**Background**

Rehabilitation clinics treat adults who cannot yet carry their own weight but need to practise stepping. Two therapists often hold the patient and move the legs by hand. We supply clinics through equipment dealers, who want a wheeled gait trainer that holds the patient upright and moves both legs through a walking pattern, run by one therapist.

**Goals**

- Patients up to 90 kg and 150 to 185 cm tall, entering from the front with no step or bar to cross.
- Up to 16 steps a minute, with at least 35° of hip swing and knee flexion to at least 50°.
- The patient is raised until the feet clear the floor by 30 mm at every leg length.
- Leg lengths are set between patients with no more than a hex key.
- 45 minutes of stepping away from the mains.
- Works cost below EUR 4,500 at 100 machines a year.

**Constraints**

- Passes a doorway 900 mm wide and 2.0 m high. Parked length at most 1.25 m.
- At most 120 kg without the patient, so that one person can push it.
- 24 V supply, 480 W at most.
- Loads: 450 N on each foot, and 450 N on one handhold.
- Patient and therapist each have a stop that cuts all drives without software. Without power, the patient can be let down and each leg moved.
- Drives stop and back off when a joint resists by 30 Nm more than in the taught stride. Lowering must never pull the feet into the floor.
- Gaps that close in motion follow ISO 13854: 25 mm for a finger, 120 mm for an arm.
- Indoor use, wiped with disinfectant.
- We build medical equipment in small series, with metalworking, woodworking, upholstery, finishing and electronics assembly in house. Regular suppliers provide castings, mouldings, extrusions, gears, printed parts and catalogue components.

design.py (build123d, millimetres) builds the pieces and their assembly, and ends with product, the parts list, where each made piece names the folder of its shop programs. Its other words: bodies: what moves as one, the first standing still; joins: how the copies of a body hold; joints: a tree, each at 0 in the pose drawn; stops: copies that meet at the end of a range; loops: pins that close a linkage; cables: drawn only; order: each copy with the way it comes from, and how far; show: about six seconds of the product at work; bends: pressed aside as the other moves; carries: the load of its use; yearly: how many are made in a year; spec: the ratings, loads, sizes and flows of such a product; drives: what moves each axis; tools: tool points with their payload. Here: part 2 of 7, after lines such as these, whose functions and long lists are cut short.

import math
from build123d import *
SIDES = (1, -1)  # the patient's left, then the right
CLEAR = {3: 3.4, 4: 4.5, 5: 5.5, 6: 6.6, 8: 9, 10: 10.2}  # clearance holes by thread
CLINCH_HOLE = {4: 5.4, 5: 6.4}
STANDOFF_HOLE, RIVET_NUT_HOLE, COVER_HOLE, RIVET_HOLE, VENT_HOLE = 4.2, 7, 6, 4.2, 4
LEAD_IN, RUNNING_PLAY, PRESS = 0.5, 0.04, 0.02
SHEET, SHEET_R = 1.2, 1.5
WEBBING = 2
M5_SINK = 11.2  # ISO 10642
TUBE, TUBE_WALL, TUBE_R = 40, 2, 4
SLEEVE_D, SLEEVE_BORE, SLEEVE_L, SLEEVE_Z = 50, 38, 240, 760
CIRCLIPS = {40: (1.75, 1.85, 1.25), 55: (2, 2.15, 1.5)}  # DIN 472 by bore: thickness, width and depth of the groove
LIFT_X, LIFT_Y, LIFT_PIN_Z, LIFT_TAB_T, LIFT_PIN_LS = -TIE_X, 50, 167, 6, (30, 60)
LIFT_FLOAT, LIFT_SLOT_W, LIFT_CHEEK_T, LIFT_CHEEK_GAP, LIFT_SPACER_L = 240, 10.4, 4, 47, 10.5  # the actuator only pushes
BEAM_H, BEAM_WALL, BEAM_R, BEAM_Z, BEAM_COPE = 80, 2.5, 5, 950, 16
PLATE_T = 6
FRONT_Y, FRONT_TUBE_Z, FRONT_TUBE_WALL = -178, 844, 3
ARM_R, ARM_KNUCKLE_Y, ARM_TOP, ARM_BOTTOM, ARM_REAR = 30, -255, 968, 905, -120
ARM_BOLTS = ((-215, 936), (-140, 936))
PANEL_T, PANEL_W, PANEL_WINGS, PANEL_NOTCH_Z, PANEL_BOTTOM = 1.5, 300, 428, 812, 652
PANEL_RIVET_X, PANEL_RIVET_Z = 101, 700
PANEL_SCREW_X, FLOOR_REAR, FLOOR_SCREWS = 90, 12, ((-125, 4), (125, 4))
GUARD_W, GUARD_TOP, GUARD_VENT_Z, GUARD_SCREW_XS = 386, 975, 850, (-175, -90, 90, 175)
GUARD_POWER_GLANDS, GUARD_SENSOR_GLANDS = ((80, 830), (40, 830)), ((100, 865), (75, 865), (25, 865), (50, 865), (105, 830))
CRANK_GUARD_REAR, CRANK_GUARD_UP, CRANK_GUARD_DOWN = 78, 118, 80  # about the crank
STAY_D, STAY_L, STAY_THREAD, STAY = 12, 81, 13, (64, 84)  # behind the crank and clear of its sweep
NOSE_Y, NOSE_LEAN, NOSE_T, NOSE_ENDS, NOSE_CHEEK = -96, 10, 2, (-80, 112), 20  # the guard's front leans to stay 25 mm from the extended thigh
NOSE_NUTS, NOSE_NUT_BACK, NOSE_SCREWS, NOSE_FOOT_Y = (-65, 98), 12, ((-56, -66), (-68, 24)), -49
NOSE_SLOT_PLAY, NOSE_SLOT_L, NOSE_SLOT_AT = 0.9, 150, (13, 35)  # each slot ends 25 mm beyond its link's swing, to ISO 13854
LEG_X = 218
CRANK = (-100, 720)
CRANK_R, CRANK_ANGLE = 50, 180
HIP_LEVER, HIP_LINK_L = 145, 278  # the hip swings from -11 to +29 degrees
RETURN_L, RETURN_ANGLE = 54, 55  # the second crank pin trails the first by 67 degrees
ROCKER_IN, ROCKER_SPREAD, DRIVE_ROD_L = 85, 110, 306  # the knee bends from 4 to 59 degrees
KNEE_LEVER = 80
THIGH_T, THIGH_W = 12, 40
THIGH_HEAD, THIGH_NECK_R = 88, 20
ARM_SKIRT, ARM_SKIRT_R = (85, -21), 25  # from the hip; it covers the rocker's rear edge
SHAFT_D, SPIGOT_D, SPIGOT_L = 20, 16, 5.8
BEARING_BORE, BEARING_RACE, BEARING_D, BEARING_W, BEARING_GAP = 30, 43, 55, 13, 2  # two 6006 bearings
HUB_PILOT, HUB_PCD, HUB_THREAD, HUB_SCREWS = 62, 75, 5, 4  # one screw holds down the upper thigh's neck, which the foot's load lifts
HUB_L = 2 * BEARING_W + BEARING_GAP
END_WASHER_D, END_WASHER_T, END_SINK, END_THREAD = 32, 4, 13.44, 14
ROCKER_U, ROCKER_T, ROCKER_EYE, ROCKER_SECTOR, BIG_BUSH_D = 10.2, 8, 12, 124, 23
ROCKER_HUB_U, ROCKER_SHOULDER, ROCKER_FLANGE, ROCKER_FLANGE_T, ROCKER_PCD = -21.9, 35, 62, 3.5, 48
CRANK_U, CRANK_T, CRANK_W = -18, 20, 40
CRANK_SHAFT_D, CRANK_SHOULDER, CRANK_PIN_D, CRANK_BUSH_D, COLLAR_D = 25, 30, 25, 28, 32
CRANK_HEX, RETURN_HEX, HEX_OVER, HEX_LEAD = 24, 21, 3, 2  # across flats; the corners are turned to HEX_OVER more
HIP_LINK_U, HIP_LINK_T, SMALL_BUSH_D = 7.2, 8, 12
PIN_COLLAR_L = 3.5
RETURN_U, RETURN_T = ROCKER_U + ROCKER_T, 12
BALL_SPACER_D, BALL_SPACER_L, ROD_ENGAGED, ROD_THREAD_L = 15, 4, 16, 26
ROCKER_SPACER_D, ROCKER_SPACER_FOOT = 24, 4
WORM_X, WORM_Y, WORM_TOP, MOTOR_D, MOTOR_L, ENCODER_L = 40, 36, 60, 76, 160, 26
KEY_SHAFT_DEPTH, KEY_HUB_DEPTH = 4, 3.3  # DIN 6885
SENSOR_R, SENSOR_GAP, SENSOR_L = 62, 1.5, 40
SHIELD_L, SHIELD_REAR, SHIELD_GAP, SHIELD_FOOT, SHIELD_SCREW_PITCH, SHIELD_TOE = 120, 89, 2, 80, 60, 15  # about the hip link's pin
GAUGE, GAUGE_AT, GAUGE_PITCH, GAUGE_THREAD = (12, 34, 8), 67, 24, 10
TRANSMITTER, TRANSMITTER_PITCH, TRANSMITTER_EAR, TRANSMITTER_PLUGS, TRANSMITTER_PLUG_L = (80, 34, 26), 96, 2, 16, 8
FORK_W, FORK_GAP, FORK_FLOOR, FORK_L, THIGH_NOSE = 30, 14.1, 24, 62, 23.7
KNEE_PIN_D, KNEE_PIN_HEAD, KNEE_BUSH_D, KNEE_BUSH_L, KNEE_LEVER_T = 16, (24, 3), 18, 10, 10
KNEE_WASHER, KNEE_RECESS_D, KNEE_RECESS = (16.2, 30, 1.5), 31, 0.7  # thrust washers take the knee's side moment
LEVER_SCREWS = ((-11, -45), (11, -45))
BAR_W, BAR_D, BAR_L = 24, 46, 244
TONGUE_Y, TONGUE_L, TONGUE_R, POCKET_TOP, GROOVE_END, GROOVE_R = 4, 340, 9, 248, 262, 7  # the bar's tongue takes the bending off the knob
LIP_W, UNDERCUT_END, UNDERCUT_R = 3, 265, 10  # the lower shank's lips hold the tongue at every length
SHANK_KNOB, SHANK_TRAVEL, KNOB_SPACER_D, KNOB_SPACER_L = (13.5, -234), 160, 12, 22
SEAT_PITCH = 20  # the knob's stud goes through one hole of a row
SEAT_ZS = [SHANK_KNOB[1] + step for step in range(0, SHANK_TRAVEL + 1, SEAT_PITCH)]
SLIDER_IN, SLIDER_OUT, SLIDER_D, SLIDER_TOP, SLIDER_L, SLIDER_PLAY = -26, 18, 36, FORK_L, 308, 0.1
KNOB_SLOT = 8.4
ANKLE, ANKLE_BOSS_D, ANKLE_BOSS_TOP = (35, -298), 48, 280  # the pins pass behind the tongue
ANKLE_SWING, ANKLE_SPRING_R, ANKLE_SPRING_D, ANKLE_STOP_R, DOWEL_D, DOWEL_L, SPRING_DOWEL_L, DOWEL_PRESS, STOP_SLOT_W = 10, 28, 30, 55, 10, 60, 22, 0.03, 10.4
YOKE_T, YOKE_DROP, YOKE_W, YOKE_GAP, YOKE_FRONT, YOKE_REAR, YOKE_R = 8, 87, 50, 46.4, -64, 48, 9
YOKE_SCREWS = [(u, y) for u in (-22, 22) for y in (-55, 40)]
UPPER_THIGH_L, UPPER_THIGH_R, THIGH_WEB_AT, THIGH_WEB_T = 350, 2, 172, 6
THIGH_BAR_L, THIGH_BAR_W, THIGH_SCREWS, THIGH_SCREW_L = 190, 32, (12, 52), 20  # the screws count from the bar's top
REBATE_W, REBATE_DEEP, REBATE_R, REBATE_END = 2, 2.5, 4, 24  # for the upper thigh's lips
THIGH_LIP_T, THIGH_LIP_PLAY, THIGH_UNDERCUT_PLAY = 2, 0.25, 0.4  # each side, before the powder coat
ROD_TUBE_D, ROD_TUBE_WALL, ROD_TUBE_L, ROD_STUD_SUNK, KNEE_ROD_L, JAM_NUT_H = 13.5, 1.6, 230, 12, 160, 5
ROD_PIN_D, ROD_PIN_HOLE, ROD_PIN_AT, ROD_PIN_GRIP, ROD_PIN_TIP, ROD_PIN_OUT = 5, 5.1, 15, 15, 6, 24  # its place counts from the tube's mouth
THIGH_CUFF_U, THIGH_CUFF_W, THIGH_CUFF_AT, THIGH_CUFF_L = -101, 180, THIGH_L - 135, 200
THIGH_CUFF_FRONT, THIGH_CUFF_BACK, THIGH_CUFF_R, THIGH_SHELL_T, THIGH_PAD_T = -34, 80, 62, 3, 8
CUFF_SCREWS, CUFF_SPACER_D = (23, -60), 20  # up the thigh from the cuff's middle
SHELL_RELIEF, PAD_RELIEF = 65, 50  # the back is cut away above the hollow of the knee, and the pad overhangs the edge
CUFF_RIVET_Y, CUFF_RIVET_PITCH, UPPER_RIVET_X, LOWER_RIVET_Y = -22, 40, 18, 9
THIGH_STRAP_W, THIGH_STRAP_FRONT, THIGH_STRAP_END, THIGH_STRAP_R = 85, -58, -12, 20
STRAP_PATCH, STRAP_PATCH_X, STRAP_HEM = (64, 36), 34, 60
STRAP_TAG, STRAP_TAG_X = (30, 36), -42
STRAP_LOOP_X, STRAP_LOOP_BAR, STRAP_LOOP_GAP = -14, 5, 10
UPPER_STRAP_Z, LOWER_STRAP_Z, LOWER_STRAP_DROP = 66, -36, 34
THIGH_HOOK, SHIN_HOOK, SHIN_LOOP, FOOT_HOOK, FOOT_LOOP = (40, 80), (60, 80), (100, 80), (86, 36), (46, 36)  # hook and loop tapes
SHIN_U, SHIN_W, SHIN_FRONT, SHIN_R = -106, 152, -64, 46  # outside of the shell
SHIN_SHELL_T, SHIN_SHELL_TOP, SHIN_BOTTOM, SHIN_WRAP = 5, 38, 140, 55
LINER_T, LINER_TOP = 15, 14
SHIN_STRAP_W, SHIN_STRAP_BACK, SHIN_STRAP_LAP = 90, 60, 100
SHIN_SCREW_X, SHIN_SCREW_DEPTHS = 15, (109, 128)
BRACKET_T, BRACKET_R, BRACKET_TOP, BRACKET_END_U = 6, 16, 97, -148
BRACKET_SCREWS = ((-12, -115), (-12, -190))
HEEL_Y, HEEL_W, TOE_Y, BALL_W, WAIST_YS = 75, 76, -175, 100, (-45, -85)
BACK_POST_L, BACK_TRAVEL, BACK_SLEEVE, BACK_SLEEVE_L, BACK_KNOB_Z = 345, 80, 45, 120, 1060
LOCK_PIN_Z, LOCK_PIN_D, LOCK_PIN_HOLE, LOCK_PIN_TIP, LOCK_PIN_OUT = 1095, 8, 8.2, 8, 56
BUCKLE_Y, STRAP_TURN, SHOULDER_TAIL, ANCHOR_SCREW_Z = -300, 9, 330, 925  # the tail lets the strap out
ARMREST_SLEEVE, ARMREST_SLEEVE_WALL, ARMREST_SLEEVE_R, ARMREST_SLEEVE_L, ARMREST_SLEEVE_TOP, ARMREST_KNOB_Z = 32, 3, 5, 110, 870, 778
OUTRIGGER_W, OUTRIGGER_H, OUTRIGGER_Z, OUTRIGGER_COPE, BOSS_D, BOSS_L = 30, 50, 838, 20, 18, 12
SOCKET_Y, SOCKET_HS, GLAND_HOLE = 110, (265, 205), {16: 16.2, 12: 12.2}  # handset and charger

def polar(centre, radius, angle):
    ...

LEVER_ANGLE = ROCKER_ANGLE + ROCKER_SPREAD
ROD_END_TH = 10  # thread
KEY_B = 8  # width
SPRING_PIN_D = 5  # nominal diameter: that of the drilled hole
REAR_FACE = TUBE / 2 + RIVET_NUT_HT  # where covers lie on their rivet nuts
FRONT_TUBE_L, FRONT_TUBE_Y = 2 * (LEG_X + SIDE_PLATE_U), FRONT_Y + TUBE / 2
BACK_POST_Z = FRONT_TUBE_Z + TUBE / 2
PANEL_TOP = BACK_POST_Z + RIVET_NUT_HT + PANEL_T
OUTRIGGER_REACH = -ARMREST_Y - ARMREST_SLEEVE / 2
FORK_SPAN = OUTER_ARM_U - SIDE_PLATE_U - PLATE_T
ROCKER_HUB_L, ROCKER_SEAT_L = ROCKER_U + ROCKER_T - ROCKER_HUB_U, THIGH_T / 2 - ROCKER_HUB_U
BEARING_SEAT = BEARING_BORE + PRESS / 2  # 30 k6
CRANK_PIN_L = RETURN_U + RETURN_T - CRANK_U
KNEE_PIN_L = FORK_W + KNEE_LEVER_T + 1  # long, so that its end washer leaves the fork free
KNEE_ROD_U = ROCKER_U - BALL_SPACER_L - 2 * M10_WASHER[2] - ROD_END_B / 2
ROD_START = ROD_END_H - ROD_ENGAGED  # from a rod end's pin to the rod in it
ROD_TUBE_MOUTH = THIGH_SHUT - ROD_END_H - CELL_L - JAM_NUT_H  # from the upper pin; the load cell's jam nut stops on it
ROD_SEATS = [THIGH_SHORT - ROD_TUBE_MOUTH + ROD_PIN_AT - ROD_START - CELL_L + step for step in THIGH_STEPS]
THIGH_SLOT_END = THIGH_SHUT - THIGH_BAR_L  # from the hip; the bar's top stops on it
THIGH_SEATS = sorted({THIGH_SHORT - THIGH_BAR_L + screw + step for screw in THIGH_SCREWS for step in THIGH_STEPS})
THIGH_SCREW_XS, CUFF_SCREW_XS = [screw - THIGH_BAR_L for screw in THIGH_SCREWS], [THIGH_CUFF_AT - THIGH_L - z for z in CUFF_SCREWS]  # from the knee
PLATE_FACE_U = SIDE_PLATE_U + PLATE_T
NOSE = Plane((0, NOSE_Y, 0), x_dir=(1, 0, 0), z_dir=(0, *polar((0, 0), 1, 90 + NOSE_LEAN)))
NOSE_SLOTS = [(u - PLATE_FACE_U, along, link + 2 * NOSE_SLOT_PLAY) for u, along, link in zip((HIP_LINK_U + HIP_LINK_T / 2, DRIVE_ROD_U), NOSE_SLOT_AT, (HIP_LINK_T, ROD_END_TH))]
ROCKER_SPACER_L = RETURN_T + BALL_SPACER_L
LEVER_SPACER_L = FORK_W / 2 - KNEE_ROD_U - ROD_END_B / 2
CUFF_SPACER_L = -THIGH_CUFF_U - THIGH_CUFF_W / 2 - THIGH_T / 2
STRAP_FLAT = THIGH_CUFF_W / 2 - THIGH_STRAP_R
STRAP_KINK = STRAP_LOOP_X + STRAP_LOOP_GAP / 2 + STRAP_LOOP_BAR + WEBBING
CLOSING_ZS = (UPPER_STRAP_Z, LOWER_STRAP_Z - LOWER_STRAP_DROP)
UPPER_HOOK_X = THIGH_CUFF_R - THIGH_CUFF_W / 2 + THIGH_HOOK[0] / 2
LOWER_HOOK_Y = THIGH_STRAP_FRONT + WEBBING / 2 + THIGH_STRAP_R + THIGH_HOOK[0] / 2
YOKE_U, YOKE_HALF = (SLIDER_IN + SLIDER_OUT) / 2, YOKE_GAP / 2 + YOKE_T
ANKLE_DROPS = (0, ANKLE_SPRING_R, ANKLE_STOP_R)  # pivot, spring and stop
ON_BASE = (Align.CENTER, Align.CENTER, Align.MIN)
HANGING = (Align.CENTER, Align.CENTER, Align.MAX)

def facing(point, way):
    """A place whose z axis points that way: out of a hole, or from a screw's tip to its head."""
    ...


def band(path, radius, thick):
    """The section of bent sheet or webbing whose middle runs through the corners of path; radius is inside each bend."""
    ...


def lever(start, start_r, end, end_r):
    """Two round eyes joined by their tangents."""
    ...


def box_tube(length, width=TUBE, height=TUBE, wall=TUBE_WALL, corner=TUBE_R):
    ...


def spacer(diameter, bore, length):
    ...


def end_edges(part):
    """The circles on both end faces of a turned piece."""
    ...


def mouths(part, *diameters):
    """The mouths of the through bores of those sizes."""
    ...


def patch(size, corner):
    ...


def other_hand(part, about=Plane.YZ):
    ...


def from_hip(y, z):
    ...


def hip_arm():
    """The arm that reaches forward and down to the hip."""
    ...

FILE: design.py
def make_outer_arm():
    with BuildPart() as arm:
        with BuildSketch():
            add(hip_arm())
            add(lever((0, 0), ARM_R, ARM_SKIRT, ARM_SKIRT_R))
            Circle(SPIGOT_D / 2, mode=Mode.SUBTRACT)
            with Locations(*[from_hip(*b) for b in ARM_BOLTS]):
                Circle(CLEAR[8] / 2, mode=Mode.SUBTRACT)
        extrude(amount=PLATE_T)
    return arm.part


def make_arm_spacer():
    return spacer(25, CLEAR[8], FORK_SPAN)


def make_front_tube():
    with BuildPart() as tube:
        add(box_tube(FRONT_TUBE_L, wall=FRONT_TUBE_WALL))
        with Locations(*[facing((0, TUBE / 2, FRONT_TUBE_L / 2 + s * PANEL_SCREW_X), (0, 1, 0)) for s in SIDES]):
            Hole(RIVET_NUT_HOLE / 2, FRONT_TUBE_WALL)
        with Locations(*[facing((TUBE / 2, 0, (FRONT_TUBE_L + s * TRANSMITTER_PITCH) / 2), (1, 0, 0)) for s in SIDES]):
            Hole(RIVET_NUT_HOLE / 2, FRONT_TUBE_WALL)
    return tube.part


def make_back_post():
    with BuildPart() as post:
        add(box_tube(BACK_POST_L))
        with BuildSketch(Plane.XZ):  # the slot's ends bound the back's height
            with Locations((0, BACK_KNOB_Z + BACK_TRAVEL / 2 - BACK_POST_Z)):
                SlotOverall(BACK_TRAVEL + 8, KNOB_SLOT, rotation=90)
        extrude(amount=-TUBE, mode=Mode.SUBTRACT)
        with Locations(*[facing((0, 0, LOCK_PIN_Z - BACK_POST_Z + step), (1, 0, 0)) for step in range(0, BACK_TRAVEL + 1, SEAT_PITCH)]):  # the lock pin bears the patient's weight
            Hole(LOCK_PIN_HOLE / 2)
    return post.part


def make_outrigger():  # its walls line up with the armrest sleeve's
    with BuildPart() as tube:
        add(box_tube(OUTRIGGER_REACH - OUTRIGGER_COPE, OUTRIGGER_W, OUTRIGGER_H))
        with Locations(facing((0, 0, OUTRIGGER_REACH), (0, 1, 0))):  # coped to the guide sleeve
            Hole(SLEEVE_D / 2)
        with Locations(facing((0, -OUTRIGGER_H / 2, OUTRIGGER_REACH / 2), (0, -1, 0))):  # lets the air out during welding
            Hole(VENT_HOLE / 2, TUBE_WALL)
    return tube.part


def make_armrest_sleeve():
    with BuildPart() as sleeve:
        add(box_tube(ARMREST_SLEEVE_L, ARMREST_SLEEVE, ARMREST_SLEEVE, ARMREST_SLEEVE_WALL, ARMREST_SLEEVE_R))
        with Locations(facing((0, ARMREST_SLEEVE / 2, ARMREST_KNOB_Z - ARMREST_SLEEVE_TOP + ARMREST_SLEEVE_L), (0, 1, 0))):
            Hole(CLEAR[8] / 2, ARMREST_SLEEVE_WALL)
    return sleeve.part


def make_knob_boss():  # M8
    return spacer(BOSS_D, 8, BOSS_L)


def make_front_panel():
    height, fold, middle = PANEL_TOP - PANEL_BOTTOM, PANEL_T + SHEET_R, PANEL_T / 2
    with BuildPart() as panel:
        with BuildSketch(Plane.YZ):
            add(band([(FLOOR_REAR - FRONT_Y, middle), (-middle, middle), (-middle, height - middle), (TUBE - 8, height - middle)], SHEET_R, PANEL_T))
        extrude(amount=PANEL_W / 2, both=True)
        with Locations((0, 0, height - fold)):
            Box(PANEL_WINGS, PANEL_T, PANEL_TOP - fold - PANEL_NOTCH_Z, align=(Align.CENTER, Align.MAX, Align.MAX))
            Box(TUBE + 16, 2 * TUBE, fold, align=ON_BASE, mode=Mode.SUBTRACT)  # clears the back post
        with Locations(*[(s * PANEL_SCREW_X, TUBE / 2, height) for s in SIDES]):
            Hole(COVER_HOLE / 2, PANEL_T)
        with Locations(*[(x, y - FRONT_Y, PANEL_T) for x, y in FLOOR_SCREWS]):
            Hole(CLINCH_HOLE[4] / 2, PANEL_T)
        with Locations(*[facing((s * PANEL_RIVET_X, 0, PANEL_RIVET_Z - PANEL_BOTTOM), (0, 1, 0)) for s in SIDES]):
            Hole(RIVET_HOLE / 2, PANEL_T)
    return panel.part


def make_rear_guard():
    middle = SHEET / 2
    with BuildPart() as guard:
        with Locations((0, 0, SHEET_R)):
            Box(GUARD_W, SHEET, GUARD_TOP - PANEL_BOTTOM - SHEET_R, align=(Align.CENTER, Align.MIN, Align.MIN))
        fillet(guard.edges().filter_by(Axis.Y), 8)
        with BuildSketch(Plane.YZ):  # lip under the panel's floor
            add(band([(-25, -middle), (middle, -middle), (middle, 25)], SHEET_R, SHEET))
        extrude(amount=PANEL_W / 2, both=True)
        with BuildSketch(Plane.XZ):
            with Locations((LIFT_X, GUARD_TOP - PANEL_BOTTOM)):  # clears the lift lugs
                RectangleRounded(LIFT_CHEEK_GAP + 24, 96, 4)
            with Locations(*[(x, BEAM_Z - PANEL_BOTTOM) for x in GUARD_SCREW_XS]):
                Circle(COVER_HOLE / 2)
            for thread, glands in ((16, GUARD_POWER_GLANDS), (12, GUARD_SENSOR_GLANDS)):
                with Locations(*[(x, z - PANEL_BOTTOM) for x, z in glands]):
                    Circle(GLAND_HOLE[thread] / 2)
            with Locations(*[(s * (FRONT_TUBE_L / 2 - WORM_X), GUARD_VENT_Z - PANEL_BOTTOM) for s in SIDES]):  # vents behind the motors
                with GridLocations(0, 14, 1, 6):
                    SlotOverall(60, 5)
        extrude(amount=-SHEET, mode=Mode.SUBTRACT)
        with Locations(*[(x, y - REAR_FACE, 0) for x, y in FLOOR_SCREWS]):
            Hole(CLEAR[4] / 2, SHEET)
    return guard.part


def on_nose(along, back=0):
    """A point (y, z) from the crank: up the inside of the guard's leaning front, and back from it."""
    return polar(polar((NOSE_Y, 0), along, 90 + NOSE_LEAN), back, NOSE_LEAN)


def make_left_crank_guard():  # with the side plate and the guard front it shuts the crank in
    outside, top, bottom, rear = STAY_L + SHEET / 2, CRANK_GUARD_UP + SHEET / 2, -CRANK_GUARD_DOWN - SHEET / 2, CRANK_GUARD_REAR + SHEET / 2
    high, low, back = CRANK_GUARD_UP - SHEET_R, SHEET_R - CRANK_GUARD_DOWN, CRANK_GUARD_REAR - SHEET_R
    chin, brow = (on_nose(end) for end in NOSE_ENDS)
    with BuildPart() as guard:
        with BuildSketch(Plane.YZ.offset(STAY_L)):
            Polygon((chin[0], low), (back, low), (back, high), (brow[0], high), brow, align=None)
        extrude(amount=SHEET)
        for front, level, root in ((chin[0], bottom, 0), (brow[0], top, brow[1])):
            with BuildSketch(Plane.XZ.offset(-front)):
                add(band([(1, level), (outside, level), (outside, root)], SHEET_R, SHEET))
            extrude(amount=front - back)
        with BuildSketch(Plane.XY.offset(low)):
            add(band([(1, rear), (outside, rear), (outside, 0)], SHEET_R, SHEET))
        extrude(amount=high - low)
        with Locations((PANEL_WINGS / 2 - LEG_X - PLATE_FACE_U + 1.5, FRONT_Y - CRANK[0] + 1, top)):  # clears the panel's wing
            Box(STAY_L, STAY_L, SHEET, align=(Align.MAX, Align.MAX, Align.CENTER), mode=Mode.SUBTRACT)
        with Locations(facing((STAY_L + SHEET, *STAY), (1, 0, 0))):
            Hole(COVER_HOLE / 2, SHEET)
        with Locations(*[facing((STAY_L + SHEET, *on_nose(along, NOSE_NUT_BACK)), (1, 0, 0)) for along in NOSE_NUTS]):
            Hole(CLEAR[4] / 2, SHEET)
    return guard.part


def make_right_crank_guard():
    return other_hand(make_left_crank_guard())


def make_left_guard_front():  # hip link and drive rod leave by slots narrower than a finger
    middle, fold, (low, high) = NOSE_T / 2, 2 * NOSE_T, NOSE_ENDS
    level, wing = CRANK_GUARD_UP - middle, (FRONT_Y - CRANK[0] - fold, PANEL_NOTCH_Z - CRANK[1] - NOSE_T)
    chin, heel, crown = on_nose(low, -middle), on_nose(low, NOSE_CHEEK), on_nose(high, NOSE_CHEEK)
    brow = (chin[0] - (level - chin[1]) * math.tan(math.radians(NOSE_LEAN)), level)
    with BuildPart() as front:
        with BuildSketch(NOSE.offset(low)):
            add(band([(middle, NOSE_CHEEK), (middle, -middle), (STAY_L - middle, -middle), (STAY_L - middle, NOSE_CHEEK)], NOSE_T, NOSE_T))
        extrude(amount=high - low)
        with BuildSketch(Plane.YZ.offset(fold)):
            add(band([chin, brow, (wing[0], level)], NOSE_T, NOSE_T))
        extrude(amount=STAY_L - 2 * fold)
        with BuildSketch(Plane.YZ):  # the inner cheek runs on along the side plate
            Polygon(heel, (NOSE_FOOT_Y, heel[1]), (NOSE_FOOT_Y, wing[1]), wing, (wing[0], crown[1]), crown, on_nose(0, fold), align=None)
            with Locations(*NOSE_SCREWS):
                Circle(CLEAR[4] / 2, mode=Mode.SUBTRACT)
            with Locations(polar((0, 0), SENSOR_R, CRANK_ANGLE)):  # the home sensor looks through
                Circle(6, mode=Mode.SUBTRACT)
        extrude(amount=NOSE_T)
        with BuildSketch(Plane(NOSE.origin, x_dir=NOSE.x_dir, z_dir=-NOSE.y_dir)):
            for x, along, width in NOSE_SLOTS:
                with Locations((x, along)):
                    RectangleRounded(width, NOSE_SLOT_L, 2)
        extrude(amount=NOSE_T, mode=Mode.SUBTRACT)
        with Locations(*[facing((STAY_L, *on_nose(along, NOSE_NUT_BACK)), (1, 0, 0)) for along in NOSE_NUTS]):
            Hole(CLINCH_HOLE[4] / 2, NOSE_T)
    return front.part


def make_right_guard_front():
    return other_hand(make_left_guard_front())


def make_guard_stay():
    with BuildPart() as stay:
        Cylinder(STAY_D / 2, STAY_L, align=ON_BASE)
        chamfer(end_edges(stay), LEAD_IN)
        with Locations(facing((0, 0, 0), (0, 0, -1)), facing((0, 0, STAY_L), (0, 0, 1))):  # M5
            Hole(2.5, STAY_THREAD + 3)
    return stay.part


# Gait linkage
def make_crank():
    with BuildPart() as crank:
        with BuildSketch():
            add(lever((0, 0), CRANK_W / 2, (CRANK_R, 0), CRANK_W / 2))
            Circle(CRANK_SHAFT_D / 2, mode=Mode.SUBTRACT)
            with Locations((CRANK_R, 0)):
                RegularPolygon(CRANK_HEX / 2, 6, major_radius=False, mode=Mode.SUBTRACT)
        extrude(amount=CRANK_T)
        chamfer(mouths(crank, CRANK_SHAFT_D), LEAD_IN)
        Box(CRANK_SHAFT_D / 2 + KEY_HUB_DEPTH, KEY_B, CRANK_T, align=(Align.MIN, Align.CENTER, Align.MIN), mode=Mode.SUBTRACT)  # DIN 6885 keyway
        with Locations(facing((CRANK_R, 0, CRANK_T / 2), (0, 1, 0))):
            Hole(SPRING_PIN_D / 2)
    return crank.part


def hexagon_end(flats, length):
    with BuildPart() as end:
        Cylinder((flats + HEX_OVER) / 2, length, align=ON_BASE)
        chamfer(end.edges().sort_by(Axis.Z)[-1], HEX_LEAD)
        add(hexagon(flats + PRESS, 0, length), mode=Mode.INTERSECT)
    return end.part


def make_crank_pin():  # its pressed hexagons carry the knee's torque, and the spring pins only keep them in
    with BuildPart() as pin:
        with Locations((0, 0, CRANK_T)):
            Cylinder((CRANK_PIN_D - RUNNING_PLAY) / 2, CRANK_PIN_L - CRANK_T - RETURN_T, align=ON_BASE)
            Cylinder(COLLAR_D / 2, PIN_COLLAR_L, align=ON_BASE)
        chamfer(pin.edges().sort_by(Axis.Z)[-1], (CRANK_PIN_D - RUNNING_PLAY - RETURN_HEX - HEX_OVER) / 2)
        with Locations(Location((0, 0, CRANK_T), (180, 0, 0))):
            add(hexagon_end(CRANK_HEX, CRANK_T))
        with Locations((0, 0, CRANK_PIN_L - RETURN_T)):
            add(hexagon_end(RETURN_HEX, RETURN_T))
        with Locations(*[facing((0, 0, z), (0, 1, 0)) for z in (CRANK_T / 2, CRANK_PIN_L - RETURN_T / 2)]):
            Hole(SPRING_PIN_D / 2)
    return pin.part


def make_return_crank():
    tip = polar((0, 0), RETURN_L, RETURN_ANGLE)
    with BuildPart() as web:
        with BuildSketch():
            add(lever((0, 0), CRANK_W / 2, tip, 14))
            RectangleRounded(CRANK_W, CRANK_W, 12)
            with Locations((0, CRANK_W / 2)):  # a flat on which the drill starts
                Rectangle(CRANK_W / 2, CRANK_W, align=(Align.CENTER, Align.MIN), mode=Mode.SUBTRACT)
            RegularPolygon(RETURN_HEX / 2, 6, major_radius=False, mode=Mode.SUBTRACT)
            with Locations(tip):  # M10
                Circle(5, mode=Mode.SUBTRACT)
        extrude(amount=RETURN_T)
        with Locations(facing((0, 0, RETURN_T / 2), (0, 1, 0))):
            Hole(SPRING_PIN_D / 2)
    return web.part


def make_hip_link():
    with BuildPart() as link:
        with BuildSketch():
            add(lever((0, 0), 11, (HIP_LINK_L, 0), 9))
            for x, eye, bore in ((0, 22, CRANK_BUSH_D), (HIP_LINK_L, 14, SMALL_BUSH_D)):
                with Locations((x, 0)):
                    Circle(eye)
                    Circle(bore / 2, mode=Mode.SUBTRACT)
        extrude(amount=HIP_LINK_T)
        chamfer(mouths(link, CRANK_BUSH_D, SMALL_BUSH_D), LEAD_IN)
    return link.part


def make_knee_rocker():  # a full sector, so that it opens no gap against the arm or the thigh
    corners, rim = [polar((0, 0), ROCKER_IN, angle) for angle in (0, ROCKER_SECTOR)], ROCKER_IN + ROCKER_EYE
    with BuildPart() as rocker:
        with BuildSketch():
            with BuildLine():
                arc = CenterArc((0, 0), rim, 0, ROCKER_SECTOR)
                Polyline(arc @ 1, (0, 0), arc @ 0)
            make_face()
            for corner in corners:
                add(lever((0, 0), ROCKER_FLANGE / 2 + 1, corner, ROCKER_EYE))
            Circle(BEARING_BORE / 2, mode=Mode.SUBTRACT)
            with Locations(corners[0], polar((0, 0), KNEE_LEVER, ROCKER_SPREAD)):  # M10
                Circle(5, mode=Mode.SUBTRACT)
            with PolarLocations(ROCKER_PCD / 2, 4, 45):  # M5
                Circle(2.5, mode=Mode.SUBTRACT)
        extrude(amount=ROCKER_T)
        chamfer(mouths(rocker, BEARING_BORE), LEAD_IN)
    return rocker.part


def make_rocker_hub():  # spans the fork on a bush at each end, and carries the thigh's bearings
    flange = ROCKER_HUB_L - ROCKER_T - ROCKER_FLANGE_T
    with BuildPart() as hub:
        Cylinder((BEARING_BORE - RUNNING_PLAY) / 2, ROCKER_HUB_L, align=ON_BASE)
        Cylinder(BEARING_SEAT / 2, ROCKER_SEAT_L, align=ON_BASE)
        with Locations((0, 0, flange)):
            Cylinder(ROCKER_SHOULDER / 2, flange - ROCKER_SEAT_L, align=HANGING)
            Cylinder(ROCKER_FLANGE / 2, ROCKER_FLANGE_T, align=ON_BASE)
        Hole(BIG_BUSH_D / 2)
        chamfer(end_edges(hub), LEAD_IN)
        with Locations(*[facing((*polar((0, 0), ROCKER_PCD / 2, angle), flange), (0, 0, -1)) for angle in range(45, 360, 90)]):
            CounterSinkHole(CLEAR[5] / 2, M5_SINK / 2, counter_sink_angle=90)
    return hub.part


def push_rod(length):
    with BuildPart() as rod:
        Cylinder(ROD_END_TH / 2, length, align=ON_BASE)
        chamfer(end_edges(rod), 2 * LEAD_IN)
    return rod.part


def make_drive_rod():  # M10 at both ends, for the rod ends and their jam nuts
    return push_rod(DRIVE_ROD_L - 2 * ROD_START)


def make_knee_rod():  # M10 at its foot, for the load cell; a cross hole for each thigh length
    with BuildPart() as rod:
        add(push_rod(KNEE_ROD_L))
        with Locations(*[facing((0, 0, z), (0, 1, 0)) for z in ROD_SEATS]):
            Hole(ROD_PIN_HOLE / 2)
    return rod.part


def make_knee_rod_tube():
    with BuildPart() as tube:
        Cylinder(ROD_TUBE_D / 2, ROD_TUBE_L, align=ON_BASE)
        Hole(ROD_TUBE_D / 2 - ROD_TUBE_WALL)
        with Locations(facing((0, 0, ROD_PIN_AT), (0, 1, 0))):
            Hole(ROD_PIN_HOLE / 2)
    return tube.part


def make_knee_rod_stud():  # welded into the tube's top; M10 at its free end, for the rod end and its jam nut
    return push_rod(ROD_TUBE_MOUTH - ROD_TUBE_L + ROD_STUD_SUNK - ROD_START)


def make_ball_spacer():
    return spacer(BALL_SPACER_D, CLEAR[10], BALL_SPACER_L)


def make_rocker_spacer():  # its wide foot takes the drive rod's moment off the screw
    with BuildPart() as cone:
        with Locations((0, 0, ROCKER_SPACER_FOOT)):
            Cylinder(ROCKER_SPACER_D / 2, ROCKER_SPACER_FOOT, align=HANGING)
            Cone(ROCKER_SPACER_D / 2, BALL_SPACER_D / 2, ROCKER_SPACER_L - ROCKER_SPACER_FOOT, align=ON_BASE)
        chamfer(cone.edges().sort_by(Axis.Z)[0], LEAD_IN)
        Hole(CLEAR[10] / 2)
    return cone.part


def make_lever_spacer():
    return spacer(BALL_SPACER_D, CLEAR[10], LEVER_SPACER_L)


# Hip and thigh
def make_hip_shaft():
    length = FORK_SPAN + 2 * SPIGOT_L
    with BuildPart() as shaft:
        Cylinder((SPIGOT_D - RUNNING_PLAY) / 2, length, align=ON_BASE)
        with Locations((0, 0, SPIGOT_L)):
            Cylinder((SHAFT_D - RUNNING_PLAY) / 2, FORK_SPAN, align=ON_BASE)  # the rocker hub's journal
        chamfer(end_edges(shaft) + mouths(shaft, SHAFT_D - RUNNING_PLAY), LEAD_IN)
        with Locations(facing((0, 0, 0), (0, 0, -1)), facing((0, 0, length), (0, 0, 1))):  # M6
            Hole(3, END_THREAD + 3)
    return shaft.part


def make_end_washer():
    with BuildPart() as washer:
        Cylinder(END_WASHER_D / 2, END_WASHER_T, align=ON_BASE)
        chamfer(end_edges(washer), LEAD_IN)
        with Locations((0, 0, END_WASHER_T)):  # for an ISO 10642 M6 screw
            CounterSinkHole(CLEAR[6] / 2, END_SINK / 2, counter_sink_angle=90)
    return washer.part


def make_hip_hub():
    _, groove_w, groove_depth = CIRCLIPS[BEARING_D]
    with BuildPart() as hub:
        Cylinder((HUB_PILOT - RUNNING_PLAY) / 2, HUB_L, align=ON_BASE)
        Cylinder(THIGH_HEAD / 2, HUB_L - THIGH_T, align=ON_BASE)
        Hole((BEARING_D - PRESS) / 2)  # 55 N7
        chamfer(end_edges(hub), LEAD_IN)
        with Locations((0, 0, HUB_L / 2)):  # DIN 472 groove between the bearings
            Cylinder(BEARING_D / 2 + groove_depth, groove_w, mode=Mode.SUBTRACT)
        with PolarLocations(HUB_PCD / 2, HUB_SCREWS):  # M5
            Hole(HUB_THREAD / 2)
    return hub.part


def upper_thigh_outline():
    with BuildSketch() as outline:
        Rectangle(UPPER_THIGH_L, THIGH_W, align=(Align.MIN, Align.CENTER))
        Circle(THIGH_HEAD / 2)
        fillet(outline.vertices().filter_by(lambda v: 0 < v.X < THIGH_HEAD and abs(v.Y) > 1), THIGH_NECK_R)
        fillet(outline.vertices().group_by(Axis.X)[-1], UPPER_THIGH_R)
    return outline.sketch

def make_left_upper_thigh():  # the thigh bar runs in a T-slot of its inner face, and two screws draw it against the web
    run = 2 * (UPPER_THIGH_L - THIGH_SLOT_END)
    with BuildPart() as sleeve:
        with BuildSketch():
            add(upper_thigh_outline())
            Circle(HUB_PILOT / 2, mode=Mode.SUBTRACT)
            with PolarLocations(HUB_PCD / 2, HUB_SCREWS):
                Circle(CLEAR[HUB_THREAD] / 2, mode=Mode.SUBTRACT)
            with Locations((HIP_LEVER, 0)):  # M8
                Circle(4, mode=Mode.SUBTRACT)
            with Locations(*[(HIP_LEVER + j * SHIELD_SCREW_PITCH / 2, 0) for j in SIDES]):  # M4
                Circle(2, mode=Mode.SUBTRACT)
        extrude(amount=THIGH_T)
        with BuildSketch(Plane.XY.offset(THIGH_T)):  # the web starts below the hip link's sweep
            add(upper_thigh_outline())
            Rectangle(2 * THIGH_WEB_AT, 2 * THIGH_HEAD, mode=Mode.SUBTRACT)
        extrude(amount=THIGH_WEB_T)
        with BuildSketch(Plane.XZ):
            with Locations((THIGH_WEB_AT, THIGH_T)):
                Polygon((0, 0), (THIGH_WEB_T, THIGH_WEB_T), (0, THIGH_WEB_T), align=None)
        extrude(amount=THIGH_W, both=True, mode=Mode.SUBTRACT)
        with BuildSketch():  # between the lips
            with Locations((UPPER_THIGH_L, 0)):
                RectangleRounded(run - 2 * (REBATE_W - THIGH_LIP_PLAY), THIGH_BAR_W - 2 * (REBATE_W - THIGH_LIP_PLAY), UNDERCUT_R - REBATE_W)
        extrude(amount=THIGH_LIP_T, mode=Mode.SUBTRACT)
        with BuildSketch(Plane.XY.offset(THIGH_LIP_T)):  # behind them
            with Locations((UPPER_THIGH_L, 0)):
                RectangleRounded(run, THIGH_BAR_W + 2 * THIGH_UNDERCUT_PLAY, UNDERCUT_R)
        extrude(amount=THIGH_T - THIGH_LIP_T, mode=Mode.SUBTRACT)
        with Locations(*[(x, 0, THIGH_T + THIGH_WEB_T) for x in THIGH_SEATS]):
            Hole(KNOB_SLOT / 2)
        with Locations(*[facing((GAUGE_AT + j * GAUGE_PITCH / 2, THIGH_W / 2, THIGH_T / 2), (0, 1, 0)) for j in SIDES]):  # M4 for the strain sensor
            Hole(2, GAUGE_THREAD + 2)
        chamfer(mouths(sleeve, HUB_PILOT), LEAD_IN)
    return sleeve.part


def make_right_upper_thigh():
    return other_hand(make_left_upper_thigh(), Plane.XY.offset(THIGH_T / 2))


def thigh_bar_outline():
    """About the knee. The nose meets the fork's floor just past straight, 5 degrees beyond the stroke."""
    with BuildSketch() as outline:
        Rectangle(THIGH_BAR_L, THIGH_BAR_W, align=(Align.MAX, Align.CENTER))
        fillet(outline.vertices().group_by(Axis.X)[0], UNDERCUT_R)
        Circle(THIGH_W / 2)
        fillet(outline.vertices().filter_by(lambda v: -THIGH_W / 2 < v.X < 0), THIGH_NECK_R)
        Polygon((0, -THIGH_W / 2), (THIGH_NOSE - 3, -THIGH_W / 2), (THIGH_NOSE, 3 - THIGH_W / 2), (THIGH_NOSE, -8), (THIGH_W / 2 - 2, 8), align=None)
    return outline.sketch


def make_thigh_bar():  # carries the knee and the cuff; both faces are rebated, so that one bar serves either leg
    core = THIGH_BAR_W - 2 * REBATE_W
    with BuildPart() as bar:
        with BuildSketch():
            add(thigh_bar_outline())
            Circle(KNEE_BUSH_D / 2, mode=Mode.SUBTRACT)
            with Locations(*[(x, 0) for x in THIGH_SCREW_XS]):  # M8
                Circle(4, mode=Mode.SUBTRACT)
            with Locations(*[(x, 0) for x in CUFF_SCREW_XS]):  # M6
                Circle(3, mode=Mode.SUBTRACT)
        extrude(amount=THIGH_T)
        with BuildSketch(Plane.XY, Plane.XY.offset(THIGH_T - REBATE_DEEP)):
            with Locations((-REBATE_END, 0)):
                Rectangle(THIGH_BAR_L, THIGH_W, align=(Align.MAX, Align.CENTER))
                with GridLocations(0, core + 2 * REBATE_R, 1, 2):
                    Circle(REBATE_R)
            RectangleRounded(2 * (THIGH_BAR_L - REBATE_W), core, UNDERCUT_R - REBATE_W, mode=Mode.SUBTRACT)
        extrude(amount=REBATE_DEEP, mode=Mode.SUBTRACT)
        with Locations((0, 0, 0), (0, 0, THIGH_T)):  # seats of the thrust washers
            Cylinder(KNEE_RECESS_D / 2, 2 * KNEE_RECESS, mode=Mode.SUBTRACT)
        chamfer(mouths(bar, KNEE_BUSH_D), LEAD_IN)
    return bar.part


def make_knee_rod_shield():  # fills the gap from upper thigh to knee rod wherever the hip link crosses it
    middle = SHEET / 2
    foot, step, web, rear = -THIGH_T / 2 - middle, THIGH_W / 2 + SHEET_R + middle, HIP_LINK_U - SHIELD_GAP - middle, SHIELD_REAR - middle
    with BuildPart() as shield:
        extrude(band([(foot, SHIELD_TOE), (foot, step), (web, step), (web, rear), (KNEE_ROD_U - ROD_TUBE_D / 2, rear)], SHEET_R, SHEET), SHIELD_L / 2, both=True)
        with BuildSketch(Plane.YZ.offset(foot)):
            RectangleRounded(CUFF_SPACER_D, SHIELD_FOOT, 4)
            Rectangle(THIGH_W / 2, SHIELD_FOOT, align=(Align.MIN, Align.CENTER))
            Circle(CLEAR[8] / 2, mode=Mode.SUBTRACT)  # clears the shoulder screw's tip
            with GridLocations(0, SHIELD_SCREW_PITCH, 1, 2):
                Circle(CLEAR[4] / 2, mode=Mode.SUBTRACT)
        extrude(amount=middle, both=True)
    return shield.part


def make_cuff_spacer():
    return spacer(CUFF_SPACER_D, CLEAR[6], CUFF_SPACER_L)


def thigh_trough(inset, thick, relief):
    """A rolled sheet with square edges; from the side walls to the back its lower edge rises by relief."""
    side, back, start = THIGH_CUFF_W / 2 - inset, THIGH_CUFF_BACK - inset, THIGH_CUFF_BACK - THIGH_CUFF_R
    bottom, run = -THIGH_CUFF_L / 2, THIGH_CUFF_R - inset
    with BuildLine(Plane.XY.offset(bottom)) as section:
        FilletPolyline((side, THIGH_CUFF_FRONT), (side, back), (-side, back), (-side, THIGH_CUFF_FRONT), radius=run)
    with BuildPart() as wedge:
        with BuildSketch(Plane.YZ):
            Polygon((start - run, bottom - relief), (back + run, bottom - relief), (back + run, bottom + 2 * relief), align=None)
        extrude(amount=THIGH_CUFF_W, both=True)
    with BuildPart() as trough:
        thicken((Shell.extrude(section.wire(), (0, 0, THIGH_CUFF_L)) - wedge.part).faces(), thick)
    return trough.part


def rivet_pair(z):
    return [z + j * CUFF_RIVET_PITCH / 2 for j in SIDES]


def make_thigh_shell():  # both walls have all the holes, so that one shell serves either leg
    with BuildPart() as shell:
        add(thigh_trough(0, THIGH_SHELL_T, SHELL_RELIEF))
        with BuildSketch(Plane.YZ):
            with Locations(*[(0, z) for z in CUFF_SCREWS]):
                Circle(CLEAR[6] / 2)
            for y, middle in ((CUFF_RIVET_Y, UPPER_STRAP_Z), (CUFF_RIVET_Y, LOWER_STRAP_Z), (LOWER_RIVET_Y, CLOSING_ZS[1])):
                with Locations(*[(y, z) for z in rivet_pair(middle)]):
                    Circle(RIVET_HOLE / 2)
        extrude(amount=THIGH_CUFF_W, both=True, mode=Mode.SUBTRACT)
        with Locations(*[facing((s * UPPER_RIVET_X, THIGH_CUFF_BACK, z), (0, 1, 0)) for s in SIDES for z in rivet_pair(UPPER_STRAP_Z)]):
            Hole(RIVET_HOLE / 2, THIGH_SHELL_T)
        fillet(shell.edges().filter_by(Axis.X).group_by(Axis.Y)[0], 8)
    return shell.part


def make_thigh_pad():
    with BuildPart() as pad:
        add(thigh_trough(THIGH_SHELL_T, THIGH_PAD_T, PAD_RELIEF))
        with BuildSketch(Plane.YZ):  # the screw heads lie sunk in the foam
            with Locations(*[(0, z) for z in CUFF_SCREWS]):
                Circle(7)
        extrude(amount=THIGH_CUFF_W, both=True, mode=Mode.SUBTRACT)
    return pad.part


def thigh_strap(drop):
    """Riveted to the shell's outer wall and sewn round one bar of the strap loop. Its front falls by drop on the way."""
    side, half, turn = (THIGH_CUFF_W + WEBBING) / 2, THIGH_STRAP_W / 2, STRAP_LOOP_X + (STRAP_LOOP_GAP - WEBBING) / 2
    corners = [(side, THIGH_STRAP_END), (side, THIGH_STRAP_FRONT), (turn, THIGH_STRAP_FRONT), (turn, THIGH_STRAP_FRONT + STRAP_TURN + 0.5), (turn + STRAP_HEM, THIGH_STRAP_FRONT + WEBBING + 0.5)]
    middle = [(2 * side, 0), (STRAP_FLAT, 0), (STRAP_KINK, -drop), (-side, -drop)]
    with BuildPart() as strap:
        extrude(band(corners, (THIGH_STRAP_R, WEBBING, WEBBING), WEBBING), THIGH_CUFF_L, both=True)
        with BuildSketch(Plane.XZ):
            Polygon(*[(x, z + half) for x, z in middle], *[(x, z - half) for x, z in middle[::-1]], align=None)
        extrude(amount=THIGH_CUFF_W, both=True, mode=Mode.INTERSECT)
        with Locations(*[facing((side, CUFF_RIVET_Y, z), (1, 0, 0)) for z in rivet_pair(0)]):
            Hole(RIVET_HOLE / 2, WEBBING)
    return strap.part


def make_upper_thigh_strap():
    return thigh_strap(0)


def make_left_lower_thigh_strap():
    return thigh_strap(LOWER_STRAP_DROP)


def make_right_lower_thigh_strap():
    return other_hand(make_left_lower_thigh_strap())


def make_strap_patch():
    return patch(STRAP_PATCH, 2)


def make_strap_tag():
    return patch(STRAP_TAG, 2)


def closing_strap(root, tail, rivet, way):
    """Loop tape, riveted to the shell. It passes through the strap loop and back, and the hook tape on its tail closes on its own pile."""
    turn, behind = STRAP_LOOP_X - (STRAP_LOOP_GAP - WEBBING) / 2, THIGH_STRAP_FRONT + STRAP_TURN
    corners = [*root, (root[-1][0], behind), (turn, behind), (turn, THIGH_STRAP_FRONT), (tail[0][0], THIGH_STRAP_FRONT), *tail]
    radii = (*[THIGH_CUFF_R] * (len(root) - 1), THIGH_STRAP_R / 2, WEBBING, WEBBING, THIGH_STRAP_R, *[THIGH_CUFF_R + 2 * WEBBING] * (len(tail) - 1))
    with BuildPart() as strap:
        extrude(band(corners, radii, WEBBING), THIGH_STRAP_W / 2, both=True)
        with Locations(*[facing((*rivet, z), way) for z in rivet_pair(0)]):
            Hole(RIVET_HOLE / 2, WEBBING)
    return strap.part


def make_upper_closing_strap():  # its spare length lies round the shell's back, for thighs of 50 to 70 cm
    side, back, over = -(THIGH_CUFF_W + WEBBING) / 2, THIGH_CUFF_BACK + WEBBING / 2, 2 * WEBBING
    return closing_strap([(UPPER_RIVET_X + 12, back), (side, back)], [(side - over, back + over), (UPPER_HOOK_X + THIGH_HOOK[0] / 2, back + over)], (UPPER_RIVET_X, back), (0, 1, 0))


def make_lower_closing_strap():
    side = -(THIGH_CUFF_W + WEBBING) / 2
    return closing_strap([(side, LOWER_RIVET_Y + 12)], [(side - 2 * WEBBING, LOWER_HOOK_Y + THIGH_HOOK[0] / 2)], (side, LOWER_RIVET_Y), (1, 0, 0))


def make_thigh_hook_tape():
    return patch(THIGH_HOOK, 4)


# Knee and shank
def make_knee_pin():
    with BuildPart() as pin:
        Cylinder((KNEE_PIN_D - RUNNING_PLAY) / 2, KNEE_PIN_L, align=ON_BASE)
        Cylinder((KNEE_PIN_D + DOWEL_PRESS) / 2, KNEE_LEVER_T - 1, align=ON_BASE)  # pressed into the knee lever
        Cylinder(KNEE_PIN_HEAD[0] / 2, KNEE_PIN_HEAD[1], align=HANGING)
        chamfer(end_edges(pin), LEAD_IN)
        with Locations((0, 0, KNEE_PIN_L)):  # M6
            Hole(3, END_THREAD + 3)
    return pin.part


def make_shank_bar():
    with BuildPart() as bar:
        with BuildSketch(Plane.YZ) as flank:
            Polygon((-BAR_D / 2, 0), (-BAR_D / 2, -BAR_L), (TONGUE_Y, -BAR_L), (TONGUE_Y, -TONGUE_L), (BAR_D / 2, -TONGUE_L), (BAR_D / 2, 0), align=None)
            fillet(flank.vertices().group_by(Axis.X)[1].sort_by(Axis.Y)[-1], TONGUE_R)
        extrude(amount=BAR_W / 2, both=True)
        with BuildSketch(Plane.YZ):
            Circle(BAR_D / 2)
            Rectangle(BAR_D, FORK_L, align=(Align.CENTER, Align.MAX))
        extrude(amount=FORK_W / 2, both=True)
        with BuildSketch(Plane.YZ):
            Circle(KNEE_PIN_D / 2)
            with Locations(*LEVER_SCREWS, SHANK_KNOB):  # M8
                Circle(4)
            with Locations(*BRACKET_SCREWS):  # M6
                Circle(3)
        extrude(amount=FORK_W, both=True, mode=Mode.SUBTRACT)
        chamfer(mouths(bar, KNEE_PIN_D), LEAD_IN)
        Box(FORK_GAP, BAR_D, 2 * FORK_FLOOR, mode=Mode.SUBTRACT)
        with BuildSketch(*[Plane.YZ.offset(s * FORK_W / 2) for s in SIDES]):  # grooves for the lower shank's lips
            with Locations((0, -(FORK_L + GROOVE_END) / 2)):
                SlotCenterToCenter(GROOVE_END - FORK_L, 2 * TONGUE_Y, rotation=90)
        extrude(amount=(FORK_W - BAR_W) / 2 + LIP_W + SLIDER_PLAY, both=True, mode=Mode.SUBTRACT)
    return bar.part


def make_knee_lever():
    pin = polar((0, 0), KNEE_LEVER, LEVER_ANGLE)
    with BuildPart() as plate:
        with BuildSketch():
            add(lever((0, 0), 16, pin, 14))
            add(lever((0, 0), 16, LEVER_SCREWS[0], 12))
            add(lever(LEVER_SCREWS[0], 12, pin, 14))
            Polygon((0, 0), LEVER_SCREWS[0], pin, align=None)
            Circle(KNEE_PIN_D / 2, mode=Mode.SUBTRACT)
            with Locations(*LEVER_SCREWS):
                Circle(CLEAR[8] / 2, mode=Mode.SUBTRACT)
            with Locations(pin):  # M10
                Circle(5, mode=Mode.SUBTRACT)
        extrude(amount=KNEE_LEVER_T)
        chamfer(mouths(plate, KNEE_PIN_D), LEAD_IN)
    return plate.part


def make_left_lower_shank():
    with BuildPart() as slider:
        with Locations((SLIDER_IN, 0, -SLIDER_TOP)):
            Box(SLIDER_OUT - SLIDER_IN, SLIDER_D, SLIDER_L, align=(Align.MIN, Align.MIN, Align.MAX))
        with Locations((SLIDER_IN, 0, -ANKLE_BOSS_TOP)):
            Box(SLIDER_OUT - SLIDER_IN, ANKLE_BOSS_D, SLIDER_TOP + SLIDER_L - ANKLE_BOSS_TOP, align=(Align.MIN, Align.MIN, Align.MAX))
        chamfer(slider.edges().filter_by(Axis.Z).filter_by(lambda e: abs(e.center().Y - SLIDER_D) > 1), 2)
        with BuildSketch(Plane.XZ):  # the groove in which the shank bar runs
            RectangleRounded(BAR_W + 2 * SLIDER_PLAY - 2 * LIP_W, 2 * GROOVE_END, GROOVE_R)
        extrude(amount=-BAR_D / 2 - SLIDER_PLAY, mode=Mode.SUBTRACT)
        with BuildSketch(Plane.XZ.offset(SLIDER_PLAY - TONGUE_Y)):  # undercut behind the lips
            RectangleRounded(BAR_W + 2 * SLIDER_PLAY, 2 * UNDERCUT_END, UNDERCUT_R)
        extrude(amount=TONGUE_Y - BAR_D / 2 - 2 * SLIDER_PLAY, mode=Mode.SUBTRACT)
        with BuildSketch(Plane.YZ.offset(-BAR_W / 2 - SLIDER_PLAY)):  # the tongue's pocket
            with Locations((TONGUE_Y - SLIDER_PLAY, -POCKET_TOP)):
                RectangleRounded(BAR_D / 2 - TONGUE_Y + 2 * SLIDER_PLAY, SLIDER_L, GROOVE_R, align=(Align.MIN, Align.MAX))
        extrude(amount=SLIDER_OUT - SLIDER_IN, mode=Mode.SUBTRACT)
        with Locations(*[facing((SLIDER_OUT, SHANK_KNOB[0], z), (1, 0, 0)) for z in SEAT_ZS]):
            Hole(KNOB_SLOT / 2, SLIDER_OUT)
        with Locations(*[facing((SLIDER_OUT, ANKLE[0], ANKLE[1] - drop), (1, 0, 0)) for drop in ANKLE_DROPS]):
            CounterSinkHole((DOWEL_D - PRESS) / 2, DOWEL_D / 2 + LEAD_IN, counter_sink_angle=90)
    return slider.part


def make_right_lower_shank():
    return other_hand(make_left_lower_shank())


def make_knob_spacer():
    return spacer(KNOB_SPACER_D, KNOB_SLOT, KNOB_SPACER_L)


def make_left_shin_bracket():
    side, front = (BAR_W + BRACKET_T) / 2, SHIN_FRONT - WEBBING - BRACKET_T / 2
    with BuildPart() as bracket:
        with BuildSketch(Plane.XY.offset(-SHIN_BOTTOM)):
            add(band([(side, -2), (side, front), (BRACKET_END_U, front)], BRACKET_R, BRACKET_T))
        extrude(amount=SHIN_BOTTOM - BRACKET_TOP)
        fillet(bracket.edges().filter_by(Axis.Y).group_by(Axis.X)[0], 4)
        with BuildSketch(Plane.YZ.offset(BAR_W / 2)) as cheek:
            Polygon((-2, -SHIN_BOTTOM), (-36, -SHIN_BOTTOM), (-28, -BAR_L), (-2, -BAR_L), align=None)
            fillet(cheek.vertices().group_by(Axis.Y)[0], 4)
        extrude(amount=BRACKET_T)
        with Locations(*[facing((side, *at), (1, 0, 0)) for at in BRACKET_SCREWS]):
            Hole(CLEAR[6] / 2)
        with BuildSketch(Plane.XZ):  # slots set the cuff sideways
            with Locations(*[(SHIN_U - SHIN_SCREW_X + 8, -d) for d in SHIN_SCREW_DEPTHS]):
                SlotOverall(50, 6)
        extrude(amount=2 * -front, mode=Mode.SUBTRACT)
    return bracket.part


def make_right_shin_bracket():
    return other_hand(make_left_shin_bracket())


def shin_holes():
    """Both pairs are cut, so that one cuff serves either leg."""
    return [facing((s * SHIN_SCREW_X, SHIN_FRONT, SHIN_BOTTOM - d), (0, -1, 0)) for s in SIDES for d in SHIN_SCREW_DEPTHS]


def make_shin_shell():
    radius, front = SHIN_R - SHIN_SHELL_T / 2, SHIN_FRONT + SHIN_SHELL_T / 2
    tangent = radius * math.tan(math.radians(SHIN_WRAP / 2))
    corner = (SHIN_W / 2 - SHIN_R + tangent, front)
    tip = polar(corner, tangent + 2, SHIN_WRAP)
    with BuildPart() as shell:
        with BuildSketch():
            add(band([(-tip[0], tip[1]), (-corner[0], front), corner, tip], SHIN_R - SHIN_SHELL_T, SHIN_SHELL_T))
        extrude(amount=SHIN_BOTTOM - SHIN_SHELL_TOP)
        with Locations(*shin_holes()):
            with Locations(facing((0, 0, -SHIN_SHELL_T), (0, 0, -1))):  # the screw heads lie flush under the liner
                CounterSinkHole(CLEAR[5] / 2, M5_SINK / 2, counter_sink_angle=90)
    return shell.part


def make_shin_liner():
    side, front = SHIN_W / 2 - SHIN_SHELL_T - LINER_T / 2, SHIN_FRONT + SHIN_SHELL_T + LINER_T / 2
    with BuildPart() as liner:
        with BuildSketch():
            add(band([(-side, 0), (-side, front), (side, front), (side, 0)], SHIN_R - SHIN_SHELL_T - LINER_T, LINER_T))
        extrude(amount=SHIN_BOTTOM - LINER_TOP)
        fillet(liner.edges().filter_by(Axis.X).group_by(Axis.Y)[-1], 15)
    return liner.part


def make_shin_strap():
    side, front, lap = (SHIN_W + WEBBING) / 2, SHIN_FRONT - WEBBING / 2, SHIN_STRAP_BACK + 3 * WEBBING
    with BuildPart() as strap:
        with BuildSketch():  # its ends lap behind the calf, the loop tape on the inner and the hook tape on the outer
            add(band([(-SHIN_STRAP_LAP / 2, SHIN_STRAP_BACK), (side, SHIN_STRAP_BACK), (side, front), (-side, front), (-side, lap), (SHIN_STRAP_LAP / 2, lap)], (20, SHIN_R, SHIN_R, 20), WEBBING))
        extrude(amount=SHIN_STRAP_W)
        with Locations(*shin_holes()):
            Hole(CLEAR[5] / 2, 2 * WEBBING)
    return strap.part


def make_shin_loop_tape():
    return patch(SHIN_LOOP, 4)


def make_shin_hook_tape():
    return patch(SHIN_HOOK, 4)


# Ankle and sandal
def make_ankle_yoke():  # an ear on each side of the lower shank, so that pivot and stop work in double shear; either ear takes the spring
    with BuildSketch() as stop_slot:
        with BuildLine(mode=Mode.PRIVATE) as swing:
            CenterArc((0, 0), ANKLE_STOP_R, 270 - ANKLE_SWING, 2 * ANKLE_SWING)
        SlotArc(swing.wire(), STOP_SLOT_W)
    floor = YOKE_T - YOKE_DROP
    with BuildPart() as yoke:
        with BuildSketch(Plane.YZ) as flank:
            Circle(YOKE_W / 2)
            Rectangle(YOKE_W, YOKE_DROP, align=(Align.CENTER, Align.MAX))
            with Locations((YOKE_FRONT, floor)):
                Rectangle(YOKE_REAR - YOKE_FRONT, YOKE_T, align=(Align.MIN, Align.MAX))
            fillet(flank.vertices().group_by(Axis.Y)[1].sort_by(Axis.X)[1:3], YOKE_R)
            Circle(SMALL_BUSH_D / 2, mode=Mode.SUBTRACT)  # pivot, spring seat and stop slot
            with Locations((0, -ANKLE_SPRING_R)):
                Circle(ANKLE_SPRING_D / 2, mode=Mode.SUBTRACT)
            add(stop_slot.sketch, mode=Mode.SUBTRACT)
        extrude(amount=YOKE_HALF, both=True)
        chamfer(mouths(yoke, SMALL_BUSH_D), LEAD_IN)
        with Locations((0, 0, floor)):
            Box(YOKE_GAP, 2 * YOKE_W, 2 * YOKE_DROP, align=ON_BASE, mode=Mode.SUBTRACT)
            with Locations(*YOKE_SCREWS):
                Hole(CLEAR[6] / 2, YOKE_T)
    return yoke.part


def make_ankle_spring():  # a rubber ring that centres the foot
    with BuildPart() as ring:
        Cylinder(ANKLE_SPRING_D / 2 - 0.05, YOKE_T, align=ON_BASE)
        Hole(DOWEL_D / 2 + 0.05)
    return ring.part


def sole_outline():
    half = [(HEEL_W / 2, HEEL_Y, 36), (HEEL_W / 2, WAIST_YS[0], 40), (BALL_W / 2, WAIST_YS[1], 40), (BALL_W / 2, TOE_Y, 48)]
    with BuildSketch() as outline:
        Polygon(*[(-x, y) for x, y, _ in half], *[(x, y) for x, y, _ in half[::-1]], align=None)
        for x, y, radius in half:
            fillet(outline.vertices().filter_by(lambda v: abs(abs(v.X) - x) + abs(v.Y - y) < 0.01), radius)
    return outline.sketch
